**Kick-off: compact servo motor with holding brake**

A builder of packaging machines needs a small AC servo motor with a holding brake and an absolute encoder, for light direct-driven axes, some of them vertical. It takes 10,000 a year. It also sells spares online and sends them singly by parcel, so the shaft end must arrive unmarked.

**Performance**
- 0.42 Nm continuous at standstill, 1.5 Nm peak; rated speed 6,000 rpm, limit 9,000 rpm.
- Drive on mains up to 480 V; 290 W continuous electrical input per axis.
- Brake holds 0.8 Nm without current, with no play; released by 24 V.
- Load at the middle of the shaft end: 340 N radial at 1,000 rpm, 190 N at 6,000 rpm. Axial load: 40 N either way.

**Fixed interfaces**
- Flange 55 mm square, collar 40 j6 x 2 mm, four 5.5 mm holes on a 63 mm circle, reached with a straight key from behind.
- Smooth shaft end 9 k6 x 20 mm with an M3 centre hole.
- Two M23 cables, power and feedback. Each connector turns by hand through at least 180 degrees.
- Sin/cos absolute signal, 128 periods a turn; thermistor input; an extra M4 earth point.

**Room and surroundings**
- Motors stand side by side at 62 mm pitch.
- With the connectors facing rearward and their plugs off: at most 190 mm behind the mounting face and 105 mm high.
- At most 1.5 kg.
- Air to 40 °C, bolted to a metal plate; washdown spray, IP65 including the shaft.

**Cost**
Factory cost aim: 240 euros.

We are a medium-sized motor works with machining, grinding, presswork, winding, resin casting, painting and test bays. Our suppliers cover castings, forgings, profiles, mouldings, rubber, sheet metal, electronics and standard drive components.

**Design reasoning**

**What the axis asks of the motor**

1. **Shaft loads.** The bearing centres lie 15 and 111.5 mm behind the mounting face. With 340 N at the middle of the shaft end, the front bearing carries 340 x 121.5 / 96.5 = 428 N. At 190 N it carries 239 N. The shaft bends most at the front bearing: 340 N x 25 mm on 12 mm diameter gives 50 MPa, before the notch effect of the ring groove and the 9 mm shoulder.

2. **Heat.** Stall current is 0.73 A and a phase has 21.9 ohm, so the winding makes 3 x 0.73² x 21.9 = 35 W when cold, and about 49 W at 120 °C. That heat must cross into the housing, which decides much of the stator.

**Fitting everything behind a 55 mm face**

3. **Line-up.** From the front: flange with seal and bearing, motor, brake, rear bearing, encoder. The connectors stand side by side over the encoder, 28 mm apart; their bases are 25.7 mm wide. Their noses end 172.5 mm behind the face. Placed one behind the other, the second would reach 200.5 mm and break the 190 mm limit.

4. **The rear bearing locates the rotor.** Brake and encoder both need a steady axial position there. With the front bearing fixed, about 86 mm of aluminium against steel, 80 K warmer, would move the brake gap by 86 x 11e-6 x 80 = 0.08 mm, a third of its 0.25 mm. The 608 is therefore clamped in the rear block and the 6001 floats in the flange. A wave spring presses the rotor back with 68 N, more than the 40 N pull.

**Torque from a 22 mm stack**

5. **Stator.** Nine separate teeth are wound singly and then closed into a ring. A one-piece ring would leave the winding needle a slot mouth of about 1.7 mm. Open teeth take 240 turns of 0.283 mm wire: 15.1 mm² in 21.5 mm² of lined slot, a 70% fill. The ring is 0.09 mm over the 49 mm bore. Warming the housing by 140 K opens it by 0.16 mm, enough to drop the ring in. Heat-conducting epoxy then fills the winding.

6. **Rotor.** Six magnets on a stamped core measure 22.8 mm across and 23.2 mm over their glass bandage. The stator bore is 24.2 mm, so the air gap is 0.5 mm. Stall torque asks 0.42 / (2π x 0.0116² x 0.022) = 23 kPa of the rotor surface. I estimate 0.42 Nm at 0.73 A and 1.5 Nm at 2.9 A: no margin, to be tested.

7. **Voltage.** The estimate is 35 V per 1,000 rpm, or 315 V at the speed limit, below the 480 V mains. At 0.73 A, hot resistance and inductance raise it to about 370 V; the torque left at higher currents has to be worked out.

**Holding without play**

8. **Brake.** A spring-applied brake has a friction disc that slides on its hub and needs play there. I take a permanent-magnet brake, whose armature hangs on a flat spring. Its hub is keyed and shrunk on. At a friction of 0.3 and a 12.5 mm mean radius, 0.8 Nm needs 213 N; I estimate 276 N hot. A picked shim sets the gap.

**A shell aimed at 240 euros**

9. **Housing and ends.** At 10,000 a year dies pay, and milling three bodies from solid would spend the budget on chips. The housing is an extrusion with 3 mm side walls. Its section already holds the 102.5 mm long screw holes and the corner grooves for the mounting key. As a casting with 1 degree of draft, it would need 1.8 mm more metal per side at the deep end of its bore. Flange, rear block and cover have pockets and bosses, so they are die-cast in A380.

10. **Tie screws.** Four M3 x 115 screws run from the flange through the housing into the rear block. The housing needs no threads, and the holes lie outside the O-rings.

11. **Sealing.** O-rings of 1.5 mm cord sit in 1.2 mm of room, a 20% squeeze. The cover gasket is pressed from 1 to 0.8 mm against metal stops. A fluoroelastomer lip runs on a hardened 12 mm track.

**Leads past a spinning disc**

12. The phase and thermistor leads run outside a moulded funnel round the brake disc. With the brake leads, they pass a silicone-lined window in the rear block and rise into the power connector. A rubber grommet grips them in the connector base, so only the free length above twists.

13. **Encoder.** A bought 36 mm unit sits in a 1:3 taper in the shaft. Its spring plate stops it turning but follows 0.5 mm of axial movement.

**Making**
- Flange, rear block, cover: die-cast. Bearing seats are turned in one clamping with the collar or spigot. Block and cover are painted; the flange's edges should be too, but are still bare in the model.
- Housing: extruded, sawn, bored from both ends, painted.
- Laminations: stamped with interlocking pegs.
- Shaft: turned, knurled, milled, hardened at the seal, ground. Balance rings: turned brass.
- Coil formers, lead guard, shaft cap: injection-moulded. Window grommet: moulded silicone. Gasket: die-cut.
- Wiring board: etched FR4.
- Bought: bearings, seals, rings, magnets, brake, encoder, connectors, insulation and fasteners.

**Assembly and service**
1. Stack and wind the teeth, close and weld the ring, and fit thermistor, board and guard. Shrink the stator into the housing and pot it.
2. Press core and balance rings onto the shaft, bond and bandage the magnets, balance, and press on the front bearing.
3. Stand the rotor tail up in a collet, which keeps the magnets off the stator and takes the press forces. Lower flange and wound housing over it, then shrink on the brake hub.
4. Press on the rear block with its bearing and brake, drawing the leads through. Fit tie screws, spring and bore ring.
5. Fit encoder, connectors, gasket, cover, seal and earth stud. Test, then push on the shaft cap.

For service, the cover's four screws open the encoder. Turning an elbow to 45 degrees uncovers three of its base screws, and 135 degrees the fourth.

**Check against the brief**
What I ask for below under the straight key, the shaft end and the cover screws is not yet in the model that follows. It holds up the release, and so do the trials named under the brake gap.
- Continuous and peak torque, speeds, supply voltage: to be tested. I estimate the winding at 120 °C in 40 °C air.
- 290 W input: to be tested. At 6,000 rpm, 0.42 Nm is 264 W at the shaft, and 35 W of cold copper loss brings that to 299 W, over the limit. I therefore list 0.35 Nm for that speed: 220 W at the shaft and 49 x (0.35 / 0.42)² = 34 W of hot copper loss leave 36 W for iron, friction and the brake's 10 W.
- Brake: no play, by the keyed shrink fit and flat spring. The 24 V release is to be tested, as it hangs on the gap set here and on heat. The 0.8 Nm is to be tested, about 1.0 Nm estimated hot.
- Shaft loads: 50 MPa nominal at 340 N. Strength at the grooves and bearing life are to be tested; steady rearward thrust adds to the spring and puts 108 N on the rear bearing.
- Flange 55 mm, collar 40 j6 x 2 mm, four 5.5 mm holes on 63 mm, two M23 and an M4 stud: met.
- Shaft end: 9 x 20 mm and M3 met, k6 missed. The drawing allows 0 to +0.010 mm and k6 starts at +0.001, so the lower limit must rise.
- Straight key from behind: missed. The rear block, as wide as its two connectors, closes the ends of the corner grooves, so the mounting screws need an angled key laid into the groove. The grooves must run on through block and cover, with the connectors raised over the upper two: the height limit leaves 105 - 94.5 = 10.5 mm, but lead ports, cover screws and gasket have to be laid out anew.
- Connector turn: met, 206 degrees against 180, with the other connector facing rearward. In a row it must be set before the next motor is bolted on, because the nose swings over that motor's place.
- Encoder signal and thermistor: met by the bought units, with 128 periods a turn and a PTC bead in each phase.
- Pitch: met, 55 mm wide at 62 mm pitch with the connectors facing rearward. Length: met, 172.5 of 190 mm. Height: met, 94.5 of 105 mm.
- Mass: about 1.35 kg estimated, to be weighed.
- IP65 and parcel protection: to be tested.
- Cost: not costed; parts and work must be summed against the 240 euros before release. Castings, extrusion, stampings and standard bought units serve it.

**Trade-offs and open points**
- The brake adds inertia; I estimate 0.098 kg cm² in all, which the data sheet and encoder memory must carry.
- The winding has about 63 mH between phases, which the drive settings must allow for.
- The brake gap is set by depth gauging and cannot be felt once the motor is closed. A wrong gap can drop a vertical load, so no motor leaves the final test until it has shown that the brake releases below 24 V, closes again before the falling voltage reaches zero and, cut off, holds more than 0.8 Nm. Each needs a margin for what heat takes, which trials must still find.
- At 1 Nm a cover screw pulls about 1 / (0.2 x 0.003) = 1,670 N. On its 3 mm stop that is 236 MPa, and A380 yields near 160 MPa. I can't accept that: the stops must be wider, or the torque lower.
- Some walls near screw heads are thin, down to 0.9 mm in the flange, and the lead-ins at winding liner and wiring board are narrow. Casting and assembly trials must settle which of them have to grow.

design.py (build123d, millimetres) builds the pieces and their assembly, and ends with product, the parts list, where each made piece names the folder of its shop programs. Its other words: bodies: what moves as one, the first standing still; joins: how the copies of a body hold; joints: a tree, each at 0 in the pose drawn; holds_by: the pair that keeps a setting, or hand, or load; loose: taken away before the rest moves; stops: copies that meet at the end of a range; cables: drawn only; order: each copy with the way it comes from, and how far; show: about six seconds of the product at work; stands: false if it is held, hung or bolted down; mounted: what a wall, door or bench holds; part_of: the larger machine; in_place: wound, tied or threaded where it sits; yearly: how many are made in a year; spec: the ratings, loads, sizes and flows of such a product; drives: what moves each axis; tools: tool points with their payload; tolerances: datums, sizes and fits that matter, by piece. Part 1 of 3:

FILE: design.py
"""AC servo motor, frame 55, with holding brake, sin/cos encoder and two swivelling M23 connectors.

Round pieces are built about z, with +z toward the shaft end and +y upward.
"""

import functools
import math

from build123d import *


# Main sizes
FRAME = 55
AXIS_H = FRAME / 2
PLATE_T = 8.5
HOUSING_L = 102.5
NECK_L = 11
BLOCK_L = 28.5
GASKET_GAP = 0.8
COVER_H = 7.7

# Mounting face of the 55 mm servo frame: collar 40 j6 and four holes on a 63 circle; shaft end 9 k6 x 20 to DIN 748
COLLAR_D, COLLAR_H = 40, 2
MOUNT_CIRCLE, MOUNT_D = 63, 5.5
END_D, END_L = 9, 20
CORNER_R = 3.5
RECESS_D, RECESS_Z = 34, 0.5

# Shop sizes
LEAD_IN = 0.4
STOCK = 0.5  # left on die castings for machining
DRAFT_OUT, DRAFT_IN = 1, 2
PITCH = {3: 0.5, 4: 0.7}
DRILL_POINT = 140
CLEAR_D, CORED_D = 3.4, 3.6  # drilled and cast holes for M3
SCREW_L = 8

# Housing section: convex sides, flat top and bottom, a groove behind each mounting hole
SIDE_END = (24.1, 19)
EAR = (18.6, 25)
FLAT_HALF = 15
GROOVE_R = 4.5
TIE_AT = (14.6, 23.5)
TIE_L = 115  # through the housing into the rear block
TIE_SINK_D, TIE_SINK = 5.8, 3.3
BORE_D, LINER_SEAT_D, RAW_BORE_D = 49, 48, 47.6
KEY_RIB_W, KEY_RIB_R, KEY_RIB_ANGLE = 2, 21.5, 305  # extruded in the bore, it clocks the stator

# Spigots of flange and rear block, each with an O-ring 46 x 1.5
SPIGOT_D, SPIGOT_L = BORE_D - 0.03, 5.5
RING_ID, CORD = 46, 1.5
RING_GROOVE_D, RING_GROOVE_W, RING_GROOVE_AT = 46.6, 2, 1.75

# Bearings (bore, outside, width), shaft seal and retaining rings (seat, groove, thickness)
# The rear bearing, next to brake and encoder, is clamped and locates the rotor. The front one floats, and its wave spring
# presses the rotor back onto solid shoulders with 68 N, more than the 40 N that may pull at the shaft.
FRONT_BEARING = (12, 28, 8)
REAR_BEARING = (8, 22, 7)
SEAL_W = 7
BORE_CLIP = (28, 29.4, 1.2)
FRONT_CLIP = (12, 11.5, 1)
HUB_CLIP = (10, 9.6, 1)
REAR_CLIP = (8, 7.6, 0.8)
CLIP_PLAY = 0.1
WAVE_H, WAVE_T, WAVE_W = 2, 0.35, 3.2
SHIM_T = 0.5  # each shim ring is picked from 0.2 to 0.8, in steps of 0.05, to suit the measured parts
SPRING_SHIM_BORE, BEARING_SHIM_BORE = 20, 16

# Inside of the flange
FLANGE_HUB_D, FLANGE_HUB_L = 34, 20.5
POCKET_D, POCKET_FLOOR = 43, 4
FLANGE_RIB_W, STUD_RIB_W, FLANGE_RIB_Z = 2.5, 6, 7.5
RELIEF_D, RELIEF_R, RELIEF_ANGLE, RELIEF_DEPTH = 3, 27.2, 33, 6.5

# Earth stud
STUD_L, STUD_DEPTH = 20, 6.8
STUD_Z = -PLATE_T / 2
STUD_FLAT, STUD_FLAT_W = 0.3, 10
NUT_H, WASHER_T, LOCK_WASHER_T = 3.2, 0.5, 0.8

# Rear block; z = 0 is its seam with the housing
BLOCK_END = -NECK_L - BLOCK_L
BLOCK_CHAMFER = 1.3
NECK_SIDE = ((27.2, 19), (24.8, 19))  # upper and lower end of its side, where the neck meets the block
RUN_OUT, RUN_OUT_R = 8, 3  # of the lower grooves
BLOCK_WALL, ROOF_T, NECK_ROOM_D = 2.8, 4, 46.8
BULKHEAD_T, BLOCK_HUB_D, BLOCK_HUB_Z, BLOCK_LIP_D = 4, 28, -7.5, 17
REAR_SEAT_Z = -4
BOSS_D, BOSS_ANGLE = 6, 27
WINDOW_R, WINDOW_W, WINDOW_ANGLE, WINDOW_SPAN = 19.2, 3.6, 135, 38
WINDOW_GRIP, WINDOW_LIP, LEAD_SLOT = 0.1, 0.5, 1.5  # its grommet
PORT_D, PORT_DEPTH = 15, 7
ROOF_RIB_W, ROOF_RIB_H, ROOF_RIB_Z = 4.4, 3.2, -37  # they keep the inner holes of the pad blind
COVER_SCREWS = [(side * u, v) for u, v in ((21.5, 19), (20.3, -15)) for side in (1, -1)]

# Rear cover and gasket
COVER_T, COVER_WALL = 2.7, 2.5
COVER_FACE = [(24, 27.4), (25.3, 25.8), (26.8, 0), (23.3, -18.4), (17.9, -24.2), (14.6, -26.7)]  # outline of the screw face
PANEL = [(14.5, 26.4), (17, 23.5), (19.3, 4), (13, -26)]  # top corner, shoulder, widest point, foot
PANEL_DRAFT = 8
BADGE, BADGE_AT, BADGE_DEPTH = (26, 17), 11, 0.5
LIP_L, LIP_T, LIP_H, LIP_PLAY = 14, 1.8, 2.5, 0.2
GASKET_T, GASKET_W = 1, 3.1
STOP_D, STOP_OUT = 3, 3.4  # a stop outside each screw sets the gasket's squeeze and earths the cover

# Stator: nine segments of 0.5 mm sheet
TEETH, FIRST_TOOTH = 9, 125
SHEET, SHEETS = 0.5, 44
STACK_L = SHEET * SHEETS
STATOR_D, STATOR_BORE = BORE_D + 0.09, 24.2  # a shrink fit that still grips when the motor is hot
TOOTH_W, SHOE_X, SHOE_TIP, YOKE_X = 4.4, 13.1, (12.2, 3.5), 20.5
TONGUE_R, TONGUE_AT, NOTCH_R = 0.5, 23, 0.5
SEAM_R, SEAM_DEPTH = 0.8, 0.4  # the weld between two segments lies sunk in this groove
PEG_D, PEG_H, PEG_GRIP = 1, 0.25, 0.02
PEGS = [(13.7, 0), (22.3, 4), (22.3, -4)]
FORMER_HOLE_D, FORMER_HOLE_X = 1.2, 22

# Slot liners, coil formers, coils and wiring board
LINER_T, LINER_OUT = 0.25, 3  # aramid paper; how far it stands out of each end of a slot
SLOT_GAP = 0.55  # from a coil to the middle of its slot: two plies of liner
FORMER_T, FORMER_H, FORMER_DRAFT = 0.9, 7.8, 0.5
SADDLE_H, SADDLE_R, SADDLE_WALL, FORMER_PEG_L = 3.7, 0.7, 1.1, 2.5
COIL_H, WIRE_D = 7.2, 0.3
POST_D, BOARD_POST_D, POST_H = 2.6, 2, 9.5
PIN_D, PIN_L, PIN_DEPTH, PIN_R = 1, 8, 3, 22.1
PIN_ANGLE = 9  # the pins stand in pairs, so that the board cannot go on half a tooth out
BOARD_D, BOARD_BORE, BOARD_T, BOARD_HOLE = 47, 25.2, 1.6, 1.4
LEAD_R, LEAD_D, PHASE_ANGLES = 19.8, 1.5, (125, 147, 187)
LINER_D, LINER_L = LINER_SEAT_D - 0.04, 15  # this liner insulates board and pins from the housing
POTTING_COVER = (1, 3)  # resin over the front posts and over the board

# Thermistor: a bead on the last coil of each phase; its sleeve passes the board 5.5 mm from all copper
SENSOR, SENSOR_R, SENSOR_TEETH = (3.6, 3, 1.6), 16, (6, 7, 8)
SLEEVE_D, SLEEVE_R, SLEEVE_OUT, SENSOR_HOLE = 2, 15, 4, 2.2

# Lead guard; z = 0 stands on the back of the wiring board
GUARD_BORE, GUARD_T, GUARD_L, GUARD_NOSE = 34, 1.2, 25, 2
GUARD_FOOT, GUARD_CONE = 4, 11
GUARD_PEG_D, GUARD_HOLE, GUARD_PEG_R, GUARD_PEG_ANGLES, GUSSET_T = 1.5, 1.6, 16.6, (225, 345), 1.8
FORK_T, FORK_R, FORK_L, FORK_PLAY = 1.4, 23.3, 14, 0.15

# Rotor: six magnets between ribs on a hexagonal core; their width and crown keep the cogging near 1% of the stall torque
POLES, CORE_AF, CORE_D, CORE_PEG_R, CORE_EDGE = 6, 17, 20, 8, 0.15
MAGNET_D, MAGNET_W, MAGNET_CROWN, MAGNET_PLAY, MAGNET_EDGE, BANDAGE_T = 22.8, 8.6, 8, 0.1, 0.2, 0.2
BALANCE_D, BALANCE_T, BALANCE_EDGE = 20, 2.5, 0.3
CORE_BORE, CORE_SEAT_D = 12, 12.03
KNURL_RUN_OUT = 0.5  # a straight knurl carries the core and both balance rings, and ends this far from the shoulder
SHOULDER_D, WAIST_D, HUB_SEAT_D = 15, 11.5, HUB_CLIP[0] + 0.03
KEY_W, KEY_L, KEYWAY_DEPTH = 3, 8, 1.8  # parallel key DIN 6885 A
CENTRE_DEPTH = 9  # centre hole DIN 332 M3
TAPER_D, TAPER_L, TAPER = 5.6, 4.5, 1 / 3  # the encoder's 1:3 taper

# Permanent-magnet brake
BRAKE_D, BRAKE_L, BRAKE_BORE, BRAKE_GAP = 32, 19, 13, 0.25
BRAKE_PLATE, BRAKE_PLATE_D, BRAKE_PLATE_T, BRAKE_SCREW_R = 33, 45, 2.5, 19
COIL_ROOM = (11, 14.5, 4)  # inner radius, outer radius, floor
BYPASS_GAP, BRAKE_MAGNET_L = 0.5, 4  # the gap parts the poles; to release, the coil turns the magnet's flux from the armature into it
ARMATURE_T, ARMATURE_BORE, LEAF_T = 2.5, 18, 0.25
HUB_D, HUB_L, HUB_DISC_T = 16, 12, 3
OUTLET_Z, OUTLET_ANGLE, BRAKE_PILOT = 8, 126.5, 2  # the pilot is the rear bearing's cap

# Encoder; z = 0 is the face of its spring plate
ENCODER_Z, ENCODER_D, ENCODER_L = -20, 36, 16
ENCODER_NOSE_D, ENCODER_NOSE_L = 30, 7.5
ENCODER_SHAFT_D, ENCODER_SHAFT_L, ENCODER_SCREW_L = 7, 10, 30
ENCODER_SCREW_R, SPRING_PLATE_T = 20.4, 0.3
SPRING_RING_D, SPRING_RING_W = 40, 1.6
SPRING_ROOM_D, SPRING_ROOM_Z, SPRING_ROOM_SPAN = SPRING_RING_D + 1, ENCODER_Z + 4, 40  # milled from the roof ribs, so that the ring floats clear of them
ENCODER_BOARD_Z = -9
PLUG, PLUG_AT = (9, 4, 5), (5, 9)
LUG_T, LUG_L, LUG_D, LUG_ANGLE, LUG_WASHER_T = 0.8, 8, 2.6, 145, 0.4

# Connectors; z = 0 is the top of the rear block, and the nose points to -x
CONNECTOR_Y, CONNECTOR_Z = 14, -24
BASE_W, BASE_T, BASE_PITCH, BASE_H, BASE_NECK_D = 25.7, 4, 19.8, 8, 21.5
SWIVEL_D, BASE_BORE, BASE_RING_ID, BASE_PILOT = 17, 13, 17, 1.5
ELBOW_D, ELBOW_TOP, LID_T = 22, 37.6, 1.2  # the heads of the base's screws pass its front and its sides
BARREL = [(-21.5, 25.4, 12.4), (-18, 26.2, 10.2), (-14.5, 26.4, 9), (-9, 26.2, 9), (-4.8, 25.6, 9)]  # x, width, underside
BARREL_RUN_OUT = 1.8
RIB_D, RIB_TOP, LID_SCREWS = 6.6, 35, [(7.2, 7.6), (7.2, -7.6), (-14, 0)]  # the ribs of two elbows clear each other at all angles
NOSE_Z, NOSE_D, NOSE_L, NOSE_BORE = 25, 23, 16, 20  # M23 x 1
INSERT_L, INSERT_FACE, INSERT_BACK, INSERT_WALL = 20, 10, 6, 2
CRIMP_L, CONTACT_TIP, EARTH_LEADS_BY = 4, 18, 1.5
GROMMET_LIP, GROMMET_BORES = 1, (4.8, 2.7)
SWIVEL_RANGE = (-5.7, 200.8)  # what the other elbow leaves free while it points backward; turned away, it leaves some 20 degrees more

# Shipping cap
CAP_D, CAP_L, CAP_RIM_D, CAP_RIM_T = 12.6, 22.5, 15, 1.4
CAP_WALL, CAP_GRIP, CAP_RIBS = 1.5, 0.1, 3  # the shaft squeezes each rib by CAP_GRIP, and by more toward the tip
CAP_MOUTH = CAP_D - 2 * CAP_WALL

# Stations along the axis, from the mounting face
X_FRONT_BEARING = -19  # its rear face
X_STACK = -56  # its rear face
X_SEAM = -PLATE_T - HOUSING_L
X_CLIP = X_FRONT_BEARING + FRONT_BEARING[2]
X_BORE_CLIP = X_CLIP + WAVE_H + SHIM_T
X_SHOULDER = X_STACK + STACK_L + BALANCE_T
X_BOARD = X_STACK - POST_H - BOARD_T
X_POTTING = X_BOARD - POTTING_COVER[1]
X_BRAKE = X_SEAM + SPIGOT_L
X_INNER_POLE = X_BRAKE + COIL_ROOM[2] + BYPASS_GAP
X_ARMATURE = X_BRAKE + BRAKE_L + BRAKE_GAP
X_HUB = X_ARMATURE + ARMATURE_T + LEAF_T
X_HUB_CLIP = X_HUB - SHIM_T - HUB_CLIP[2]
X_KEY = X_HUB + HUB_L / 2
X_REAR_BEARING = X_SEAM + REAR_SEAT_Z
X_REAR_CLIP = X_REAR_BEARING - REAR_CLIP[2]
X_TAIL = X_SEAM - 11
X_ENCODER = X_SEAM + ENCODER_Z
X_CONNECTOR = X_SEAM + CONNECTOR_Z
X_COVER = X_SEAM + BLOCK_END - GASKET_GAP


def polar(r, angle):
    return r * math.cos(math.radians(angle)), r * math.sin(math.radians(angle))


def slope(angle):
    return math.tan(math.radians(angle))


def corners(u, v):
    return [(u, v), (-u, v), (-u, -v), (u, -v)]


TIES = corners(*TIE_AT)
MOUNTS = corners(*polar(MOUNT_CIRCLE / 2, 45))
BRAKE_SCREWS = [polar(BRAKE_SCREW_R, 90 * k) for k in range(4)]
EARTH_SCREW = BRAKE_SCREWS[3]
COVER_STOPS = [Pos(u, v) * Rot(0, 0, math.degrees(math.atan2(v, u))) * Pos(STOP_OUT, 0) for u, v in COVER_SCREWS]
ENCODER_SCREWS = [(ENCODER_SCREW_R, 0), (-ENCODER_SCREW_R, 0)]
BASE_SCREWS = corners(BASE_PITCH / 2, BASE_PITCH / 2)
PORTS = [(side * CONNECTOR_Y, CONNECTOR_Z) for side in (-1, 1)]
PAD_SCREWS = [(u + du, z + dz) for u, z in PORTS for du, dz in BASE_SCREWS]
TOOTH_ANGLES = [FIRST_TOOTH + 360 / TEETH * k for k in range(TEETH)]
PINS = [polar(PIN_R, a + side * PIN_ANGLE) for a in TOOTH_ANGLES for side in (-1, 1)]
PHASE_PADS = [polar(LEAD_R, a) for a in PHASE_ANGLES]
SENSOR_ANGLE = FIRST_TOOTH - 180 / TEETH
SENSOR_AT = polar(SLEEVE_R, SENSOR_ANGLE)
GUARD_PEGS = [polar(GUARD_PEG_R, a) for a in GUARD_PEG_ANGLES]
CORE_PEGS = [polar(CORE_PEG_R, 30 + 120 * k) for k in range(3)]
# The phases stand 3.8 mm from each other and from earth, and over 6 mm from the contacts of brake and thermistor
PHASE_PINS = [polar(5.8, a) for a in (150, 90, 30)]
EARTH_PIN = (0, 0)
AUXILIARY_PINS = [polar(6.6, a) for a in (228, 256, 284, 312)]
FEEDBACK_PINS = [polar(6.2, 10 + 40 * k) for k in range(9)] + [polar(2.4, 90 + 120 * k) for k in range(3)]

# Tapped holes: thread, its depth and the depth of the drill
STUD_HOLE = (4, 8, 9.4)
TIE_HOLE = (3, 8.1, 9.2)
BRAKE_HOLE = (3, 6.5, 7.7)
COVER_HOLE = (3, 5.6, 6.6)
PAD_HOLE = (3, 4.8, 5.8)
ENCODER_HOLE = (3, 8.5, 9.5)
CENTRE_HOLE = (3, CENTRE_DEPTH, 11)
TAIL_HOLE = (3, 12, 13.5)


def half_section(points):
    """The half section of a round piece, from (radius, z) corners."""
    with BuildSketch(Plane.XZ) as section:
        Polygon(*points, align=None)
    return section.sketch


def tube_section(bore, outside, z0, z1):
    return half_section([(bore / 2, z0), (outside / 2, z0), (outside / 2, z1), (bore / 2, z1)])


@functools.cache
def tapped(d, depth, drilled):
    """A blind tapped hole from z = 0 down, with its drill point."""
    core = (d - PITCH[d]) / 2
    with BuildPart() as hole:
        revolve(half_section([(0, 0), (d / 2, 0), (d / 2, -depth), (core, -depth), (core, -drilled), (0, -drilled - core / slope(DRILL_POINT / 2))]), Axis.Z)
    return hole.part


def top_plane(z=0):
    """The top of the motor; x runs across it and y toward the rear."""
    return Plane(origin=(0, AXIS_H, z), x_dir=(1, 0, 0), z_dir=(0, 1, 0))


def rear_plane(z):
    return Plane(origin=(0, 0, z), x_dir=(1, 0, 0), z_dir=(0, 0, -1))


# ---------------------------------------------------------------- flange

FLANGE_FRONT = [(FRAME * 0.72, 0), (COLLAR_D / 2, 0), (COLLAR_D / 2, COLLAR_H - LEAD_IN), (COLLAR_D / 2 - LEAD_IN, COLLAR_H), (RECESS_D / 2 + 0.6, COLLAR_H)]
FLANGE_BORE = [(RECESS_D / 2 + 0.6, COLLAR_H), (RECESS_D / 2, COLLAR_H - 0.6), (RECESS_D / 2, RECESS_Z), (FRONT_BEARING[1] / 2 + 0.3, RECESS_Z),
               (FRONT_BEARING[1] / 2, RECESS_Z - 0.8), (FRONT_BEARING[1] / 2, -FLANGE_HUB_L - 1)]
BORE_GROOVE = (BORE_CLIP[1], X_BORE_CLIP - CLIP_PLAY, X_BORE_CLIP + BORE_CLIP[2])


def spigot_outline(shoulder, way):
    """Shoulder and spigot of an end piece, with the lead-in at its tip."""
    tip = shoulder + way * SPIGOT_L
    return [(FRAME * 0.72, shoulder), (SPIGOT_D / 2, shoulder), (SPIGOT_D / 2, tip - way * 0.6), (SPIGOT_D / 2 - 0.6, tip)]


def ring_groove(shoulder, way):
    return sorted(shoulder + way * z for z in (RING_GROOVE_AT, RING_GROOVE_AT + RING_GROOVE_W))


@functools.cache
def flange_casting():
    back, tip, top = -PLATE_T - STOCK, -PLATE_T - SPIGOT_L - STOCK, COLLAR_H + STOCK
    seat, hub = FRONT_BEARING[1] / 2, FLANGE_HUB_D / 2
    with BuildPart() as casting:
        with BuildSketch(Plane.XY.offset(back)):
            RectangleRounded(FRAME, FRAME, CORNER_R)
        extrude(amount=PLATE_T + 2 * STOCK, taper=1.5)
        # collar, spigot and bearing hub
        revolve(half_section([(0, top), (COLLAR_D / 2 + 0.4, top), (COLLAR_D / 2 + 0.6, STOCK), (COLLAR_D / 2 + 0.6, back), (SPIGOT_D / 2 + 0.6, back),
                              (SPIGOT_D / 2 + 0.4, tip), (hub + 0.2, tip), (hub, -FLANGE_HUB_L), (0, -FLANGE_HUB_L)]), Axis.Z)
        with BuildPart(mode=Mode.SUBTRACT):
            with BuildSketch(Plane.XZ) as pocket:
                Polygon((hub + 0.2, tip), (POCKET_D / 2, tip), (POCKET_D / 2 - 0.55, -POCKET_FLOOR), (hub + 0.75, -POCKET_FLOOR), align=None)
                fillet(pocket.vertices().group_by(Axis.Y)[-1], 1)
            revolve(axis=Axis.Z)
            with BuildSketch(Plane.XY.offset(-FLANGE_RIB_Z)):
                with PolarLocations(POCKET_D / 2 - 2, 3, 180, 270):
                    Rectangle(10, FLANGE_RIB_W)
                with Locations((0, POCKET_D / 2 - 2)):
                    Rectangle(STUD_RIB_W, 10)
            extrude(amount=FLANGE_RIB_Z, taper=-3, mode=Mode.SUBTRACT)
        # cored bearing seat, mounting holes and screw sinks
        revolve(half_section([(0, top), (RECESS_D / 2 - 0.3, top), (RECESS_D / 2 - 0.5, RECESS_Z + STOCK), (seat - 0.2, RECESS_Z + STOCK),
                              (seat - 0.8, -FLANGE_HUB_L), (0, -FLANGE_HUB_L)]), Axis.Z, mode=Mode.SUBTRACT)
        with BuildSketch(Plane.XY.offset(STOCK)):
            with Locations(*MOUNTS):
                Circle(MOUNT_D / 2 - 0.25)
        extrude(amount=back - STOCK, taper=3, mode=Mode.SUBTRACT)
        with BuildSketch(Plane.XY.offset(STOCK)):
            with Locations(*TIES):
                Circle(TIE_SINK_D / 2 - 0.3)
        extrude(amount=-TIE_SINK, taper=5, mode=Mode.SUBTRACT)
        # the heavy corners are cored out from behind, where the housing covers them
        with BuildSketch(Plane.XY.offset(back)):
            with Locations(*corners(*polar(RELIEF_R, RELIEF_ANGLE))):
                Circle(RELIEF_D / 2)
        extrude(amount=RELIEF_DEPTH, taper=4, mode=Mode.SUBTRACT)
    return casting.part


def make_flange():
    rear = spigot_outline(-PLATE_T, -1)
    tip = rear[-1][1]
    with BuildPart() as flange:
        add(flange_casting())
        revolve(half_section([(FLANGE_FRONT[0][0], 5), *FLANGE_FRONT, *FLANGE_BORE[1:], (0, FLANGE_BORE[-1][1]), (0, 5)]), Axis.Z, mode=Mode.SUBTRACT)
        revolve(half_section([*rear, (POCKET_D / 2 - 1, tip), (POCKET_D / 2 - 1, tip - 2), (rear[0][0], tip - 2)]), Axis.Z, mode=Mode.SUBTRACT)
        revolve(tube_section(RING_GROOVE_D, FRAME, *ring_groove(-PLATE_T, -1)), Axis.Z, mode=Mode.SUBTRACT)
        revolve(tube_section(0, *BORE_GROOVE), Axis.Z, mode=Mode.SUBTRACT)
        with Locations(*MOUNTS):
            Hole(MOUNT_D / 2, PLATE_T + 1)
        with Locations(*TIES):
            CounterBoreHole(CLEAR_D / 2, TIE_SINK_D / 2, TIE_SINK, PLATE_T + 1)
        with Locations(top_plane(STUD_Z).offset(-STUD_FLAT)):
            Box(STUD_FLAT_W, PLATE_T + 1, 1, align=(Align.CENTER, Align.CENTER, Align.MIN), mode=Mode.SUBTRACT)
            add(tapped(*STUD_HOLE), mode=Mode.SUBTRACT)
    return flange.part


# ---------------------------------------------------------------- housing

# The bores in each end, as diameter and depth
FRONT_SEATS = [(BORE_D, -PLATE_T - X_STACK), (LINER_SEAT_D, -PLATE_T - X_STACK + LINER_L + 1)]
REAR_SEATS = [(BORE_D, SPIGOT_L + 1)]
GROOVE_BOX = 20
GROOVES = corners(*[MOUNTS[0][0] - GROOVE_R + GROOVE_BOX / 2] * 2)


def body_outline(side_ends=(SIDE_END, SIDE_END), z=0, size=1):
    """The section of housing and neck before their corners are grooved."""
    with BuildSketch(Plane.XY.offset(z)) as outline:
        with BuildLine():
            for way, end in zip((1, -1), side_ends):
                points = [(size * u, size * way * v) for u, v in ((AXIS_H, 0), end, EAR, (FLAT_HALF, AXIS_H), (0, AXIS_H))]
                TangentArc(*points[:2], tangent=(0, way))
                Polyline(*points[1:])
            mirror(about=Plane.YZ)
        make_face()
    return outline.sketch


def housing_section():
    wall = MOUNTS[0][0] - GROOVE_R
    with BuildSketch() as section:
        add(body_outline())
        with Locations(*GROOVES):
            RectangleRounded(GROOVE_BOX, GROOVE_BOX, GROOVE_R, mode=Mode.SUBTRACT)
        fillet([v for v in section.vertices() if abs(min(abs(v.X), abs(v.Y)) - wall) < 0.01 and max(abs(v.X), abs(v.Y)) > SIDE_END[0]], 0.6)
        fillet([v for v in section.vertices() if abs(abs(v.X) - FLAT_HALF) < 0.01], 1)
        with BuildSketch(mode=Mode.SUBTRACT) as bore:
            Circle(RAW_BORE_D / 2)
            with PolarLocations(KEY_RIB_R, 1, KEY_RIB_ANGLE):
                Rectangle(5, KEY_RIB_W, align=(Align.MIN, Align.CENTER), mode=Mode.SUBTRACT)
            fillet([v for v in bore.vertices() if v.Y < -1], 0.5)
        with Locations(*TIES):
            Circle(CLEAR_D / 2, mode=Mode.SUBTRACT)
    return section.sketch


def housing_seat(seats):
    """The stepped bore in one end of the housing, as radius and depth; its lead-in spares the O-ring."""
    points = [(BORE_D / 2 + LEAD_IN, 0), (BORE_D / 2, 1)]
    for (d, depth), (following, _) in zip(seats, seats[1:] + [(2 * KEY_RIB_R - 1, 0)]):
        points += [(d / 2, depth), (following / 2, depth)]
    return points


def make_housing():
    with BuildPart() as housing:
        extrude(housing_section(), HOUSING_L)
        for seats, end, way in ((REAR_SEATS, 0, 1), (FRONT_SEATS, HOUSING_L, -1)):
            revolve(half_section([(r, end + way * z) for r, z in [(0, 0), *housing_seat(seats), (0, seats[-1][1])]]), Axis.Z, mode=Mode.SUBTRACT)
    return housing.part


# ---------------------------------------------------------------- rear block, cover and gasket

BLOCK_TAPER = BLOCK_L * slope(DRAFT_OUT)
BLOCK_BORE = [(REAR_BEARING[1] / 2 + LEAD_IN, SPIGOT_L), (REAR_BEARING[1] / 2, SPIGOT_L - LEAD_IN), (REAR_BEARING[1] / 2, REAR_SEAT_Z), (BLOCK_LIP_D / 2 - 0.3, REAR_SEAT_Z)]


def block_outline(top, inset=0, z=0):
    """Square shoulders for the connectors above, the housing's outline below."""
    with BuildSketch(Plane.XY.offset(z)) as outline:
        with BuildLine():
            shoulder = top + inset
            side = Polyline((0, shoulder), (AXIS_H - shoulder + AXIS_H - BLOCK_CHAMFER, shoulder), (AXIS_H, AXIS_H - BLOCK_CHAMFER), (AXIS_H, 0))
            TangentArc(side @ 1, (NECK_SIDE[1][0], -NECK_SIDE[1][1]), tangent=(0, -1))
            Polyline(*[(u, -v) for u, v in (NECK_SIDE[1], EAR, (FLAT_HALF, AXIS_H), (0, AXIS_H))])
            mirror(about=Plane.YZ)
        make_face()
        if inset:
            offset(amount=-inset, kind=Kind.INTERSECTION)
    return outline.sketch


def block_mouth(boss_d, z=0):
    """The opening in the block's rear face, round the bosses of the cover screws."""
    with BuildSketch() as lobe:
        Polygon((-boss_d, 0), *[(2 * boss_d, side * 3 * boss_d * slope(30)) for side in (-1, 1)], align=None)
        fillet(lobe.vertices().sort_by(Axis.X)[0], boss_d / 2)
    with BuildSketch(Plane.XY.offset(z)) as mouth:
        add(block_outline(AXIS_H, BLOCK_TAPER + BLOCK_WALL))
        with Locations((0, AXIS_H)):
            Rectangle(FRAME, 2 * ROOF_T, mode=Mode.SUBTRACT)
        with Locations(*[(u + math.copysign(5, u), v + math.copysign(5, v)) for u, v in COVER_SCREWS[:2]]):
            RectangleRounded(10 + boss_d, 10 + boss_d, boss_d / 2, mode=Mode.SUBTRACT)
        with Locations(*[Pos(place) * Rot(0, 0, angle) for place, angle in zip(COVER_SCREWS[2:], (-BOSS_ANGLE, 180 + BOSS_ANGLE))]):
            add(lobe.sketch, mode=Mode.SUBTRACT)
    return mouth.sketch


def window_outline(z, width=WINDOW_W, radius=WINDOW_R):
    with BuildSketch(Plane.XY.offset(z)) as window:
        with BuildLine(mode=Mode.PRIVATE):
            arc = CenterArc((0, 0), radius, WINDOW_ANGLE - WINDOW_SPAN / 2, WINDOW_SPAN)
        SlotArc(arc, width)
    return window.sketch


@functools.cache
def block_room():
    """All that the rear core of the die forms."""
    mouth, floor, step = BLOCK_END - STOCK, SPIGOT_L - BULKHEAD_T, -NECK_L - 3
    with BuildPart() as room:
        # the round room in the neck, with the bearing hub and the feet of the lower cover bosses
        with BuildSketch(Plane.XY.offset(mouth)):
            Circle(NECK_ROOM_D / 2)
        extrude(amount=floor - mouth, taper=DRAFT_IN)
        with BuildSketch(Plane.XY.offset(BLOCK_HUB_Z)):
            Circle(BLOCK_HUB_D / 2)
        extrude(amount=floor - BLOCK_HUB_Z, taper=-3, mode=Mode.SUBTRACT)
        fillet(room.edges().group_by(Axis.Z)[-1], 0.8)
        with BuildSketch(Plane.XY.offset(mouth)):
            with Locations(*COVER_SCREWS[2:]):
                Circle(BOSS_D / 2 + 0.1)
        extrude(amount=floor - mouth, taper=-DRAFT_IN, mode=Mode.SUBTRACT)
        extrude(block_mouth(BOSS_D, mouth), step - mouth, dir=(0, 0, 1), taper=DRAFT_IN)
        # ribs for the brake screws, bosses for the encoder, ribs under the pad
        with BuildSketch(Plane.XY.offset(BLOCK_HUB_Z)):
            with PolarLocations(BRAKE_SCREW_R, 4):
                Rectangle(14, BOSS_D - 0.4)
        extrude(amount=floor - BLOCK_HUB_Z, taper=-2, mode=Mode.SUBTRACT)
        with BuildSketch(Plane.XY.offset(ENCODER_Z - STOCK)):
            with PolarLocations(ENCODER_SCREW_R + 4, 2):
                SlotCenterToCenter(8, BOSS_D - 0.4)
        extrude(amount=floor - ENCODER_Z + STOCK, taper=-DRAFT_IN, mode=Mode.SUBTRACT)
        with BuildSketch(Plane.XY.offset(ROOF_RIB_Z)):
            with Locations(*[(side * (CONNECTOR_Y - BASE_PITCH / 2), AXIS_H - ROOF_T) for side in (1, -1)]):
                SlotOverall(2 * ROOF_RIB_H, ROOF_RIB_W, rotation=90)
        extrude(amount=floor - ROOF_RIB_Z, taper=-DRAFT_IN, mode=Mode.SUBTRACT)
        extrude(window_outline(floor), BULKHEAD_T + STOCK, dir=(0, 0, 1), taper=3)
    return room.part


@functools.cache
def block_casting():
    front, seat = SPIGOT_L + STOCK, REAR_BEARING[1] / 2
    with BuildPart() as casting:
        loft([body_outline(NECK_SIDE, -NECK_L), body_outline(z=STOCK, size=1 - NECK_L * slope(DRAFT_OUT) / AXIS_H)], ruled=True)
        # the upper grooves of the housing go on to the block, and the lower ones run out in the neck
        with BuildSketch(Plane.XY.offset(-NECK_L)):
            with Locations(*GROOVES[:2]):
                RectangleRounded(GROOVE_BOX, GROOVE_BOX, GROOVE_R)
        extrude(amount=NECK_L + 1, taper=-DRAFT_OUT, mode=Mode.SUBTRACT)
        with BuildPart(mode=Mode.SUBTRACT) as run_out:
            with BuildSketch(Plane.XY.offset(-RUN_OUT)):
                with Locations(*GROOVES[2:]):
                    RectangleRounded(GROOVE_BOX, GROOVE_BOX, GROOVE_R)
            extrude(amount=RUN_OUT + 1, taper=-DRAFT_OUT)
            fillet(run_out.edges().group_by(Axis.Z)[0], RUN_OUT_R)
        extrude(block_outline(AXIS_H + BLOCK_TAPER + 0.3, z=-NECK_L), BLOCK_L + STOCK, dir=(0, 0, -1), taper=DRAFT_OUT)
        revolve(half_section([(0, STOCK), (SPIGOT_D / 2 + 0.6, STOCK), (SPIGOT_D / 2 + 0.4, front), (0, front)]), Axis.Z)
        add(block_room(), mode=Mode.SUBTRACT)
        revolve(half_section([(0, front), (seat - 0.25, front), (seat - 0.8, REAR_SEAT_Z + STOCK), (BLOCK_LIP_D / 2 + 0.2, REAR_SEAT_Z + STOCK),
                              (BLOCK_LIP_D / 2, BLOCK_HUB_Z), (0, BLOCK_HUB_Z)]), Axis.Z, mode=Mode.SUBTRACT)
    return casting.part


def make_rear_block():
    front = spigot_outline(0, 1)
    with BuildPart() as block:
        add(block_casting())
        revolve(half_section([(front[0][0], 10), *front, *BLOCK_BORE, (0, REAR_SEAT_Z), (0, 10)]), Axis.Z, mode=Mode.SUBTRACT)
        revolve(tube_section(RING_GROOVE_D, FRAME, *ring_groove(0, 1)), Axis.Z, mode=Mode.SUBTRACT)
        split(bisect_by=Plane.XY.offset(BLOCK_END), keep=Keep.TOP)
        split(bisect_by=top_plane(), keep=Keep.BOTTOM)
        with Locations(*TIES):
            add(tapped(*TIE_HOLE), mode=Mode.SUBTRACT)
        with Locations(*[(u, v, SPIGOT_L) for u, v in BRAKE_SCREWS if (u, v) != EARTH_SCREW]):
            add(tapped(*BRAKE_HOLE), mode=Mode.SUBTRACT)
        with Locations((*EARTH_SCREW, SPIGOT_L)):
            Hole(1.5, SPIGOT_L - BLOCK_HUB_Z + 1)
        with Locations(rear_plane(BLOCK_END)), Locations(*[(u, -v) for u, v in COVER_SCREWS]):
            add(tapped(*COVER_HOLE), mode=Mode.SUBTRACT)
        with Locations(rear_plane(ENCODER_Z)), Locations(*ENCODER_SCREWS):
            Cylinder(BOSS_D / 2, 2, align=(Align.CENTER, Align.CENTER, Align.MIN), mode=Mode.SUBTRACT)
            add(tapped(*ENCODER_HOLE), mode=Mode.SUBTRACT)
        with BuildSketch(Plane.XY.offset(SPRING_ROOM_Z)):
            with BuildLine(mode=Mode.PRIVATE):
                arc = CenterArc((0, 0), (SPRING_ROOM_D - BOSS_D) / 2, 90 - SPRING_ROOM_SPAN / 2, SPRING_ROOM_SPAN)
            SlotArc(arc, BOSS_D)
        extrude(amount=SPRING_ROOM_Z - BLOCK_END, dir=(0, 0, -1), mode=Mode.SUBTRACT)
        with Locations(top_plane()):
            with Locations(*[(u, -z) for u, z in PORTS]):
                CounterSinkHole(PORT_D / 2, PORT_D / 2 + LEAD_IN, PORT_DEPTH, 90)
            with Locations(*[(u, -z) for u, z in PAD_SCREWS]):
                add(tapped(*PAD_HOLE), mode=Mode.SUBTRACT)
    return block.part


def make_window_grommet():
    """Squeezed by the window, it keeps the leads off its edges; z = 0 is the underside of its lip."""
    width = WINDOW_W + WINDOW_GRIP
    with BuildPart() as grommet:
        extrude(window_outline(0, width), BULKHEAD_T, dir=(0, 0, -1))
        chamfer(grommet.edges().group_by(Axis.Z)[0], LEAD_IN)
        extrude(window_outline(0, width + WINDOW_LIP, WINDOW_R + WINDOW_LIP), 1, dir=(0, 0, 1))
        extrude(window_outline(0, LEAD_SLOT), BULKHEAD_T, both=True, mode=Mode.SUBTRACT)
    return grommet.part


def panel_outline(size, z):
    top, shoulder, widest, foot = [(size * u, size * v) for u, v in PANEL]
    with BuildSketch(Plane.XY.offset(z)) as panel:
        with BuildLine():
            Polyline((0, top[1]), top, shoulder)
            ThreePointArc(shoulder, widest, foot)
            Line(foot, (0, foot[1]))
            mirror(about=Plane.YZ)
        make_face()
        fillet([v for v in panel.vertices() if abs(v.X) > 1], 2)
    return panel.sketch


def cover_face():
    top, shoulder, widest, *foot = COVER_FACE
    with BuildSketch(Plane.XY.offset(-COVER_T)) as face:
        with BuildLine():
            Polyline((0, top[1]), top, shoulder)
            for end in (shoulder, foot[0]):
                TangentArc(widest, end, tangent=(0, end[1]))
            Polyline(*foot, (0, foot[-1][1]))
            mirror(about=Plane.YZ)
        make_face()
    return face.sketch


def make_rear_cover():
    inner = AXIS_H - BLOCK_TAPER - BLOCK_WALL - LIP_PLAY - LIP_T / 2
    with BuildPart() as cover:
        loft([block_outline(AXIS_H, BLOCK_TAPER), cover_face()], ruled=True)
        extrude(panel_outline(1, -COVER_T), COVER_H - COVER_T, dir=(0, 0, -1), taper=PANEL_DRAFT)
        fillet(cover.edges().group_by(Axis.Z)[0], 0.8)
        fillet(cover.faces().filter_by(Plane.XY).sort_by(Axis.Z)[1].inner_wires()[0].edges(), 0.5)
        with BuildPart(mode=Mode.SUBTRACT) as hollow:
            extrude(panel_outline(0.8, 0), COVER_H - COVER_WALL, dir=(0, 0, -1), taper=PANEL_DRAFT)
            fillet(hollow.edges().group_by(Axis.Z)[0], 1)
        with BuildSketch(Plane.XY.offset(-COVER_H)):
            with Locations((0, BADGE_AT)):
                RectangleRounded(*BADGE, 2.5)
        extrude(amount=BADGE_DEPTH, taper=20, mode=Mode.SUBTRACT)
        # four lips centre it in the block
        with BuildSketch():
            with Locations((0, -inner), (0, AXIS_H - ROOF_T - LIP_PLAY - LIP_T / 2)):
                SlotOverall(LIP_L, LIP_T)
            with Locations((inner, LIP_L / 2), (-inner, LIP_L / 2)):
                SlotOverall(LIP_L, LIP_T, rotation=90)
        extrude(amount=LIP_H, taper=5)
        with BuildSketch():
            with Locations(*COVER_STOPS):
                Circle(STOP_D / 2)
        extrude(amount=GASKET_GAP, taper=5)
        with BuildSketch():
            with Locations(*COVER_SCREWS):
                Circle(CORED_D / 2)
        extrude(amount=-COVER_T, taper=-3, mode=Mode.SUBTRACT)
    return cover.part


def gasket_outline():
    with BuildSketch() as outline:
        add(block_outline(AXIS_H, BLOCK_TAPER))
        add(block_mouth(CLEAR_D + 2 * GASKET_W), mode=Mode.SUBTRACT)
        with Locations(*COVER_STOPS):  # screw and stop stand in one notch, outside the sealing band
            SlotCenterToCenter(2 * STOP_OUT, CORED_D, mode=Mode.SUBTRACT)
    return outline.sketch


def make_cover_gasket():
    with BuildPart() as gasket:
        extrude(gasket_outline(), GASKET_T, dir=(0, 0, 1))
    return gasket.part


# ---------------------------------------------------------------- stator

HALF_PITCH = 180 / TEETH


def tooth_outline():
    """One segment along x: shoe, tooth and yoke, with a tongue on one edge and a groove on the other."""
    far = STATOR_D / 2 + 2
    upper = [(STATOR_BORE / 2 - 2, SHOE_TIP[1] - 0.6), SHOE_TIP, (SHOE_X, TOOTH_W / 2), (YOKE_X, TOOTH_W / 2), (YOKE_X, YOKE_X * slope(HALF_PITCH)), polar(far, HALF_PITCH)]
    with BuildSketch() as outline:
        Polygon(*[(x, -y) for x, y in upper], *upper[::-1], align=None)
        Circle(STATOR_D / 2, mode=Mode.INTERSECT)
        Circle(STATOR_BORE / 2, mode=Mode.SUBTRACT)
        fillet([v for v in outline.vertices() if v.X < SHOE_X + 0.1], 0.3)
        with Locations(polar(TONGUE_AT, HALF_PITCH)):
            Circle(TONGUE_R)
        with Locations(polar(TONGUE_AT, -HALF_PITCH)):
            Circle(TONGUE_R + 0.02, mode=Mode.SUBTRACT)
        with Locations((STATOR_D / 2, 0)):
            Circle(NOTCH_R, mode=Mode.SUBTRACT)
        with Locations(*[polar(STATOR_D / 2 + SEAM_R - SEAM_DEPTH, side * HALF_PITCH) for side in (-1, 1)]):
            Circle(SEAM_R, mode=Mode.SUBTRACT)
        with Locations((FORMER_HOLE_X, 0)):
            Circle(FORMER_HOLE_D / 2, mode=Mode.SUBTRACT)
    return outline.sketch


def make_pegged_sheet(outline, pegs):
    """Half-sheared pegs lock it into the next sheet."""
    with BuildPart() as sheet:
        extrude(outline, SHEET, dir=(0, 0, 1))
        with Locations(*pegs):
            Cylinder((PEG_D + PEG_GRIP) / 2, SHEET + PEG_H, align=(Align.CENTER, Align.CENTER, Align.MIN))
            Cylinder(PEG_D / 2, PEG_H, align=(Align.CENTER, Align.CENTER, Align.MIN), mode=Mode.SUBTRACT)
    return sheet.part


def make_end_sheet(outline, pegs):
    with BuildPart() as sheet:
        extrude(outline, SHEET, dir=(0, 0, 1))
        with Locations(*pegs):
            Hole(PEG_D / 2)
    return sheet.part


def make_stator_lamination():
    return make_pegged_sheet(tooth_outline(), PEGS)


def make_stator_end_lamination():
    return make_end_sheet(tooth_outline(), PEGS)


COIL_X = (SHOE_X + LINER_T, YOKE_X - LINER_T)
COIL_FLANK = TOOTH_W / 2 + LINER_T
SOCKETS = [polar(PIN_R, side * PIN_ANGLE) for side in (-1, 1)]


def slot_edge(x, gap=SLOT_GAP):
    return x * slope(HALF_PITCH) - gap


def half_slot(ends, flank, gap):
    with BuildSketch() as slot:
        Polygon(*[(x, flank) for x in ends], *[(x, slot_edge(x, gap)) for x in ends[::-1]], align=None)
    return slot.sketch


def make_slot_liner():
    """It wraps one side of a coil."""
    with BuildPart() as liner:
        with BuildSketch() as section:
            add(half_slot((SHOE_X, YOKE_X), TOOTH_W / 2, 0))
            add(half_slot(COIL_X, COIL_FLANK, SLOT_GAP), mode=Mode.SUBTRACT)
        extrude(amount=STACK_L / 2 + LINER_OUT, both=True)
    return liner.part


def make_coil_former():
    """The cap on each end of a tooth; z = 0 lies on the stack. Its saddle lifts the wire clear of the iron, and the slot liners lap its sides."""
    with BuildPart() as former:
        with BuildSketch():
            with Locations(((SHOE_X + YOKE_X) / 2, 0)):
                Rectangle(YOKE_X - SHOE_X + FORMER_T, TOOTH_W)
        extrude(amount=SADDLE_H, taper=FORMER_DRAFT)
        fillet(former.edges().filter_by(Axis.X).group_by(Axis.Z)[-1], SADDLE_R - LINER_T)
        for x, half in ((SHOE_X - FORMER_T, slot_edge(SHOE_X)), (YOKE_X, slot_edge(YOKE_X))):
            with BuildSketch():
                with Locations((x, 0)):
                    Rectangle(FORMER_T, 2 * half, align=(Align.MIN, Align.CENTER))
            extrude(amount=FORMER_H, taper=FORMER_DRAFT)
        with BuildSketch():
            with Locations((YOKE_X - 0.3, 0)):
                RectangleRounded(YOKE_X - SHOE_X - 1.7, TOOTH_W - 2 * SADDLE_WALL, 0.5, align=(Align.MAX, Align.CENTER))
        extrude(amount=SADDLE_H - SADDLE_WALL, taper=2, mode=Mode.SUBTRACT)
        # two pin sockets, and a post for the wiring board
        with BuildSketch():
            with Locations(*SOCKETS):
                Circle(POST_D / 2)
        extrude(amount=FORMER_H, taper=FORMER_DRAFT)
        with BuildSketch():
            with Locations((FORMER_HOLE_X, 0)):
                Circle(BOARD_POST_D / 2)
        extrude(amount=POST_H, taper=FORMER_DRAFT)
        with Locations(*[(x, y, FORMER_H) for x, y in SOCKETS]):
            Hole(PIN_D / 2 - 0.004, PIN_DEPTH)
        # a peg in the yoke and a nib in the tooth's pit locate it
        for place, d, length, taper in (((FORMER_HOLE_X, 0), FORMER_HOLE_D, FORMER_PEG_L, 2), (PEGS[0], PEG_D, PEG_H - 0.05, 10)):
            with BuildSketch():
                with Locations(place):
                    Circle(d / 2 - 0.04)
            extrude(amount=-length, taper=taper)
    return former.part


def coil_envelope(ends):
    with BuildPart() as envelope:
        for x in ends:
            with BuildSketch(Plane.YZ.offset(x)):
                RectangleRounded(2 * slot_edge(x), STACK_L + 2 * COIL_H, slot_edge(x) - COIL_FLANK - 0.3)
        loft(ruled=True)
    return envelope.part


def make_coil():
    """240 turns of 0.236 mm wire, 0.283 over the enamel, which fill 70% of the room inside the liners."""
    inner, outer = COIL_X
    head, wrap = -STACK_L / 2 - COIL_H, -STACK_L / 2 - FORMER_H
    with BuildPart() as coil:
        add(coil_envelope(COIL_X))
        with BuildSketch(Plane.YZ.offset(inner)):
            RectangleRounded(2 * COIL_FLANK, STACK_L + 2 * SADDLE_H, SADDLE_R)
        extrude(amount=outer - inner, mode=Mode.SUBTRACT)
        for side, (x, y) in zip((-1, 1), SOCKETS):
            with Locations((x, y, wrap - 2 * WIRE_D)):
                Cylinder(PIN_D / 2 + WIRE_D, 3 * WIRE_D)
                Cylinder(PIN_D / 2, 3 * WIRE_D, mode=Mode.SUBTRACT)
            with BuildLine() as tail:
                FilletPolyline((outer - 0.6, y - side, head + 0.5), (outer - 0.6, y - side, wrap - 2 * WIRE_D), (x, y - side * 0.7, wrap - 2 * WIRE_D), radius=0.5)
            with BuildSketch(Plane(tail.line @ 0, z_dir=tail.line % 0)):
                Circle(WIRE_D / 2)
            sweep()
    return coil.part


def make_rod(d, length):
    with BuildPart() as rod:
        Cylinder(d / 2, length, align=(Align.CENTER, Align.CENTER, Align.MIN))
        chamfer(rod.edges().filter_by(GeomType.CIRCLE), d / 5)
    return rod.part


def make_terminal_pin():
    return make_rod(PIN_D, PIN_L)


@functools.cache
def make_thermistor():
    """Three beads in series, each in its insulating sleeve; z = 0 lies on the rear heads of the coils."""
    angles = [TOOTH_ANGLES[k] for k in SENSOR_TEETH]
    with BuildPart() as thermistor:
        with BuildSketch():
            with Locations(*[Rot(0, 0, a) * Pos(SENSOR_R, 0) for a in angles]):
                RectangleRounded(*SENSOR[:2], 0.8)
        extrude(amount=-SENSOR[2])
        with BuildSketch(Plane.XY.offset(-0.3)):
            with BuildLine(mode=Mode.PRIVATE):
                arc = CenterArc((0, 0), SLEEVE_R, angles[0], (SENSOR_ANGLE - angles[0]) % 360)
            SlotArc(arc, SLEEVE_D - 0.4)
        extrude(amount=1, dir=(0, 0, -1))
        with Locations((*SENSOR_AT, -0.2)):
            Cylinder(SLEEVE_D / 2, POST_H - COIL_H + BOARD_T + SLEEVE_OUT - 0.2, align=(Align.CENTER, Align.CENTER, Align.MAX))
    return thermistor.part


def make_wiring_board():
    with BuildPart() as board:
        revolve(tube_section(BOARD_BORE, BOARD_D, 0, BOARD_T), Axis.Z)
        for places, d in ((PINS + PHASE_PADS, BOARD_HOLE), ([SENSOR_AT], SENSOR_HOLE), (GUARD_PEGS, GUARD_HOLE)):
            with Locations(*places):
                Hole(d / 2)
    return board.part


GUARD_PARTING = GUARD_NOSE - GUARD_L


def guard_bore():
    """From the foot to the mouth, as radius and z."""
    foot, tube = STATOR_BORE / 2, GUARD_BORE / 2
    return [(foot, 0), (foot + 0.05, -GUARD_FOOT - 0.4), (tube, -GUARD_CONE - 0.4), (tube + 0.15, 1 - GUARD_L), (tube + 0.5, -GUARD_L)]


@functools.cache
def make_lead_guard():
    """A funnel round the shaft and the brake disc. All leads run outside it, so that slack cannot reach what turns."""
    foot, tube = STATOR_BORE / 2 + GUARD_T, GUARD_BORE / 2 + GUARD_T
    with BuildPart() as guard:
        revolve(half_section([(0, 0), (foot, 0), (foot + 0.05, -GUARD_FOOT), (tube, -GUARD_CONE), (tube + 0.15, GUARD_PARTING), (tube, -GUARD_L), (0, -GUARD_L)]), Axis.Z)
        # two gussets, with pegs that stand in the board
        with BuildSketch(Plane.XY.offset(-GUARD_CONE)):
            with Locations(*[Rot(0, 0, a) * Pos(tube - 0.2, 0) for a in GUARD_PEG_ANGLES]):
                Rectangle(tube - foot + 1, GUSSET_T + 0.2, align=(Align.MAX, Align.CENTER))
        extrude(amount=GUARD_CONE, taper=FORMER_DRAFT)
        with BuildSketch():
            with Locations(*GUARD_PEGS):
                Circle(GUARD_PEG_D / 2)
        extrude(amount=BOARD_T - 0.2, taper=3)
        # a fork with pointed tines, which finds the rib in the housing
        with BuildSketch(Plane.XY.offset(GUARD_PARTING)) as tines:
            with PolarLocations(FORK_R, 1, KEY_RIB_ANGLE), GridLocations(0, KEY_RIB_W + 2 * FORK_PLAY + FORK_T, 1, 2):
                Rectangle(FORK_R - foot, FORK_T, align=(Align.MAX, Align.CENTER))
        extrude(amount=FORK_L, taper=FORMER_DRAFT)
        extrude(tines.sketch, -GUARD_NOSE, taper=12)
        revolve(half_section([(0, 0), *guard_bore(), (0, -GUARD_L)]), Axis.Z, mode=Mode.SUBTRACT)
    return guard.part

def wound_tooth():
    end = STACK_L / 2
    with BuildPart() as room:
        add(coil_envelope((SHOE_X - 0.1, YOKE_X + 0.1)))
        with BuildSketch():
            for x, thickness, way in ((SHOE_X, 2 * FORMER_T, Align.MAX), (YOKE_X, FORMER_T, Align.MIN)):
                with Locations((x, 0)):
                    Rectangle(thickness, 2 * slot_edge(x) + 0.1, align=(way, Align.CENTER))
            with Locations(*SOCKETS):
                Circle(POST_D / 2)
        extrude(amount=end + FORMER_H, both=True)
        with Locations((FORMER_HOLE_X, 0)):
            Cylinder(BOARD_POST_D / 2, STACK_L + 2 * POST_H)
        with Locations(*[(x, y, PIN_DEPTH - end - FORMER_H) for x, y in SOCKETS]):
            Cylinder(PIN_D / 2, PIN_L, align=(Align.CENTER, Align.CENTER, Align.MAX))
        with BuildSketch(Plane.XY.offset(1 - end - COIL_H)):
            with Locations(*SOCKETS):
                Circle(PIN_D / 2 + WIRE_D + 0.1)
            with Locations(*[(x, y - math.copysign(0.8, y)) for x, y in SOCKETS]):
                Rectangle(2.6, 1.2, align=(Align.MAX, Align.CENTER))
        extrude(amount=COIL_H - FORMER_H - 1 - 4 * WIRE_D)
    return room.part


def make_stator_potting():
    """Resin, cast under vacuum round a mandrel: it fills the winding, and bonds both heads, board and guard to the housing. z = 0 is the middle of the stack."""
    end, middle, bore = STACK_L / 2, X_STACK + STACK_L / 2, STATOR_BORE
    with BuildPart() as potting:
        revolve(tube_section(bore, BORE_D, end, end + POST_H + POTTING_COVER[0]), Axis.Z)
        revolve(tube_section(bore, LINER_D - 2 * LINER_T, X_BOARD - middle, -end), Axis.Z)
        revolve(tube_section(bore + GUARD_T, LINER_D - 2 * LINER_T, X_POTTING - middle, X_BOARD - middle), Axis.Z)
        with BuildSketch():
            Circle(SHOE_X + 1.5)
            Circle(bore / 2, mode=Mode.SUBTRACT)
            with PolarLocations(0, TEETH, FIRST_TOOTH):
                add(tooth_outline(), mode=Mode.SUBTRACT)
        extrude(amount=end, both=True)
        with BuildSketch():
            RegularPolygon(YOKE_X + 0.02, TEETH, major_radius=False, rotation=FIRST_TOOTH + HALF_PITCH)
            RegularPolygon(SHOE_X - 0.02, TEETH, major_radius=False, rotation=FIRST_TOOTH + HALF_PITCH, mode=Mode.SUBTRACT)
        extrude(amount=end + LINER_OUT, both=True, mode=Mode.SUBTRACT)
        with PolarLocations(0, TEETH, FIRST_TOOTH):
            add(wound_tooth(), mode=Mode.SUBTRACT)
        with Locations((0, 0, -end - COIL_H)):
            add(make_thermistor(), mode=Mode.SUBTRACT)
        with Locations((0, 0, X_BOARD - middle)):
            add(make_tube(BOARD_BORE, BOARD_D, BOARD_T), mode=Mode.SUBTRACT)
            add(make_lead_guard(), mode=Mode.SUBTRACT)
            with Locations(*PHASE_PADS):
                Cylinder(LEAD_D / 2 + 0.05, POTTING_COVER[1], align=(Align.CENTER, Align.CENTER, Align.MAX), mode=Mode.SUBTRACT)
    return potting.part


# ---------------------------------------------------------------- rotor

# Diameter and end of each step, from the shaft's shoulder toward each end
FRONT_STEPS = [(SHOULDER_D, X_FRONT_BEARING), (FRONT_BEARING[0], 0), (END_D, END_L)]
REAR_STEPS = [(SHOULDER_D, X_SHOULDER), (CORE_SEAT_D, X_STACK - BALANCE_T - 1), (WAIST_D, X_HUB + HUB_L + SHIM_T), (HUB_SEAT_D, X_REAR_BEARING + REAR_BEARING[2]), (REAR_BEARING[0], X_TAIL)]
SHAFT_GROOVES = [(FRONT_CLIP[1], X_CLIP, X_CLIP + FRONT_CLIP[2] + CLIP_PLAY), (HUB_CLIP[1], X_HUB_CLIP - CLIP_PLAY, X_HUB_CLIP + HUB_CLIP[2]),
                 (REAR_CLIP[1], X_REAR_CLIP - CLIP_PLAY, X_REAR_BEARING)]
SHAFT_TAPER = [(TAPER_D / 2, X_TAIL), ((TAPER_D - TAPER * TAPER_L) / 2, X_TAIL + TAPER_L), (1.5, X_TAIL + TAPER_L)]
FRONT_CENTRE_D, REAR_CENTRE_D = 4.2, 6  # 60 degree seats for the centres


def stepped(steps, way):
    """The outline of steps that fall toward one end, each with a chamfer."""
    points = []
    for (d, z), (following, _) in zip(steps, steps[1:] + [(0, 0)]):
        edge = min(LEAD_IN, (d - following) / 2) if d not in (WAIST_D, HUB_SEAT_D) else LEAD_IN / 2
        points += [(d / 2, z - way * edge), (d / 2 - edge, z)] + [(following / 2, z)] * (d / 2 - edge > following / 2 + 0.001)
    return points


def make_shaft():
    with BuildPart() as shaft:
        revolve(half_section(stepped(REAR_STEPS, -1)[::-1] + stepped(FRONT_STEPS, 1)), Axis.Z)
        for d, z0, z1 in SHAFT_GROOVES:
            revolve(tube_section(d, SHOULDER_D, z0, z1), Axis.Z, mode=Mode.SUBTRACT)
        with Locations((0, 0, END_L)):
            add(tapped(*CENTRE_HOLE), mode=Mode.SUBTRACT)
        for d, z, way in ((FRONT_CENTRE_D, END_L, -1), (REAR_CENTRE_D, X_TAIL, 1)):
            revolve(half_section([(0, z), (d / 2, z), (0, z + way * d / 2 / slope(30))]), Axis.Z, mode=Mode.SUBTRACT)
        with Locations(rear_plane(X_TAIL)):
            add(tapped(*TAIL_HOLE), mode=Mode.SUBTRACT)
        revolve(half_section([(0, X_TAIL), *SHAFT_TAPER, (0, X_TAIL + TAPER_L)]), Axis.Z, mode=Mode.SUBTRACT)
        with BuildSketch(Plane(origin=(0, HUB_CLIP[0] / 2 - KEYWAY_DEPTH, X_KEY), x_dir=(0, 0, 1), z_dir=(0, 1, 0))):
            SlotOverall(KEY_L, KEY_W)
        extrude(amount=KEY_W, mode=Mode.SUBTRACT)
    return shaft.part


def core_outline():
    """Six seats for the magnets, with a rib between each two."""
    with BuildSketch() as outline:
        Circle(CORE_D / 2)
        with PolarLocations(CORE_AF / 2, POLES):
            Rectangle(CORE_D, MAGNET_W + MAGNET_PLAY, align=(Align.MIN, Align.CENTER), mode=Mode.SUBTRACT)
        fillet(outline.vertices(), CORE_EDGE)
        Circle(CORE_BORE / 2, mode=Mode.SUBTRACT)
    return outline.sketch


def make_rotor_lamination():
    return make_pegged_sheet(core_outline(), CORE_PEGS)


def make_rotor_end_lamination():
    return make_end_sheet(core_outline(), CORE_PEGS)


def make_balance_ring():
    with BuildPart() as ring:
        revolve(tube_section(CORE_BORE, BALANCE_D, 0, BALANCE_T), Axis.Z)
        chamfer(ring.edges().filter_by(GeomType.CIRCLE), BALANCE_EDGE)
    return ring.part


def magnet_outline():
    with BuildSketch() as outline:
        with Locations((CORE_AF / 2, 0)):
            Rectangle(MAGNET_D, MAGNET_W, align=(Align.MIN, Align.CENTER))
        with Locations((MAGNET_D / 2 - MAGNET_CROWN, 0)):
            Circle(MAGNET_CROWN, mode=Mode.INTERSECT)
        chamfer(outline.vertices().group_by(Axis.X)[0], MAGNET_EDGE)
    return outline.sketch


def make_magnet():
    with BuildPart() as magnet:
        extrude(magnet_outline(), STACK_L, dir=(0, 0, 1))
    return magnet.part


def make_tube(bore, outside, length):
    with BuildPart() as tube:
        revolve(tube_section(bore, outside, 0, length), Axis.Z)
    return tube.part


def make_winding_liner():
    return make_tube(LINER_D - 2 * LINER_T, LINER_D, LINER_L)


def make_rotor_bandage():
    """Glass tape; its resin fills the hollows between the crowns."""
    with BuildPart() as bandage:
        with BuildSketch():
            Circle(MAGNET_D / 2 + BANDAGE_T)
            Circle(CORE_D / 2, mode=Mode.SUBTRACT)
            with PolarLocations(0, POLES):
                add(magnet_outline(), mode=Mode.SUBTRACT)
        extrude(amount=STACK_L)
    return bandage.part


def make_key():
    with BuildPart() as key:
        with BuildSketch(Plane(origin=(0, 0, 0), x_dir=(0, 0, 1), z_dir=(0, 1, 0))):
            SlotOverall(KEY_L, KEY_W)
        extrude(amount=KEY_W)
    return key.part


def make_shaft_cap():
    depth, narrowing = CAP_L - CAP_WALL, slope(0.5)
    with BuildPart() as cap:
        revolve(half_section([(CAP_MOUTH / 2 + LEAD_IN, 0), (CAP_RIM_D / 2, 0), (CAP_RIM_D / 2 - 0.1, CAP_RIM_T), (CAP_D / 2, CAP_RIM_T), (CAP_D / 2 - CAP_L * narrowing, CAP_L),
                              (0, CAP_L), (0, depth), (CAP_MOUTH / 2 - depth * narrowing, depth), (CAP_MOUTH / 2, LEAD_IN)]), Axis.Z)
        rounds = cap.edges().filter_by(GeomType.CIRCLE)
        fillet(rounds.sort_by(Axis.Z)[-1], 1.6)
        fillet([e for e in cap.edges().filter_by(GeomType.CIRCLE) if abs(e.radius - CAP_D / 2) < 0.001], 0.8)
        foot = CAP_MOUTH / 2 + 0.2
        rib = foot - END_D / 2 + CAP_GRIP
        for x, y in (polar(foot, 360 / CAP_RIBS * k) for k in range(CAP_RIBS)):
            revolve(Pos(x, y) * half_section([(0, 1), (0.1, 1), (rib, 3), (rib + depth * narrowing, depth), (0, depth)]), Axis((x, y, 0), (0, 0, 1)))
    return cap.part


# ---------------------------------------------------------------- bearings, rings and seals

def race_d(bearing):
    return round(bearing[0] + 0.32 * (bearing[1] - bearing[0]), 1)
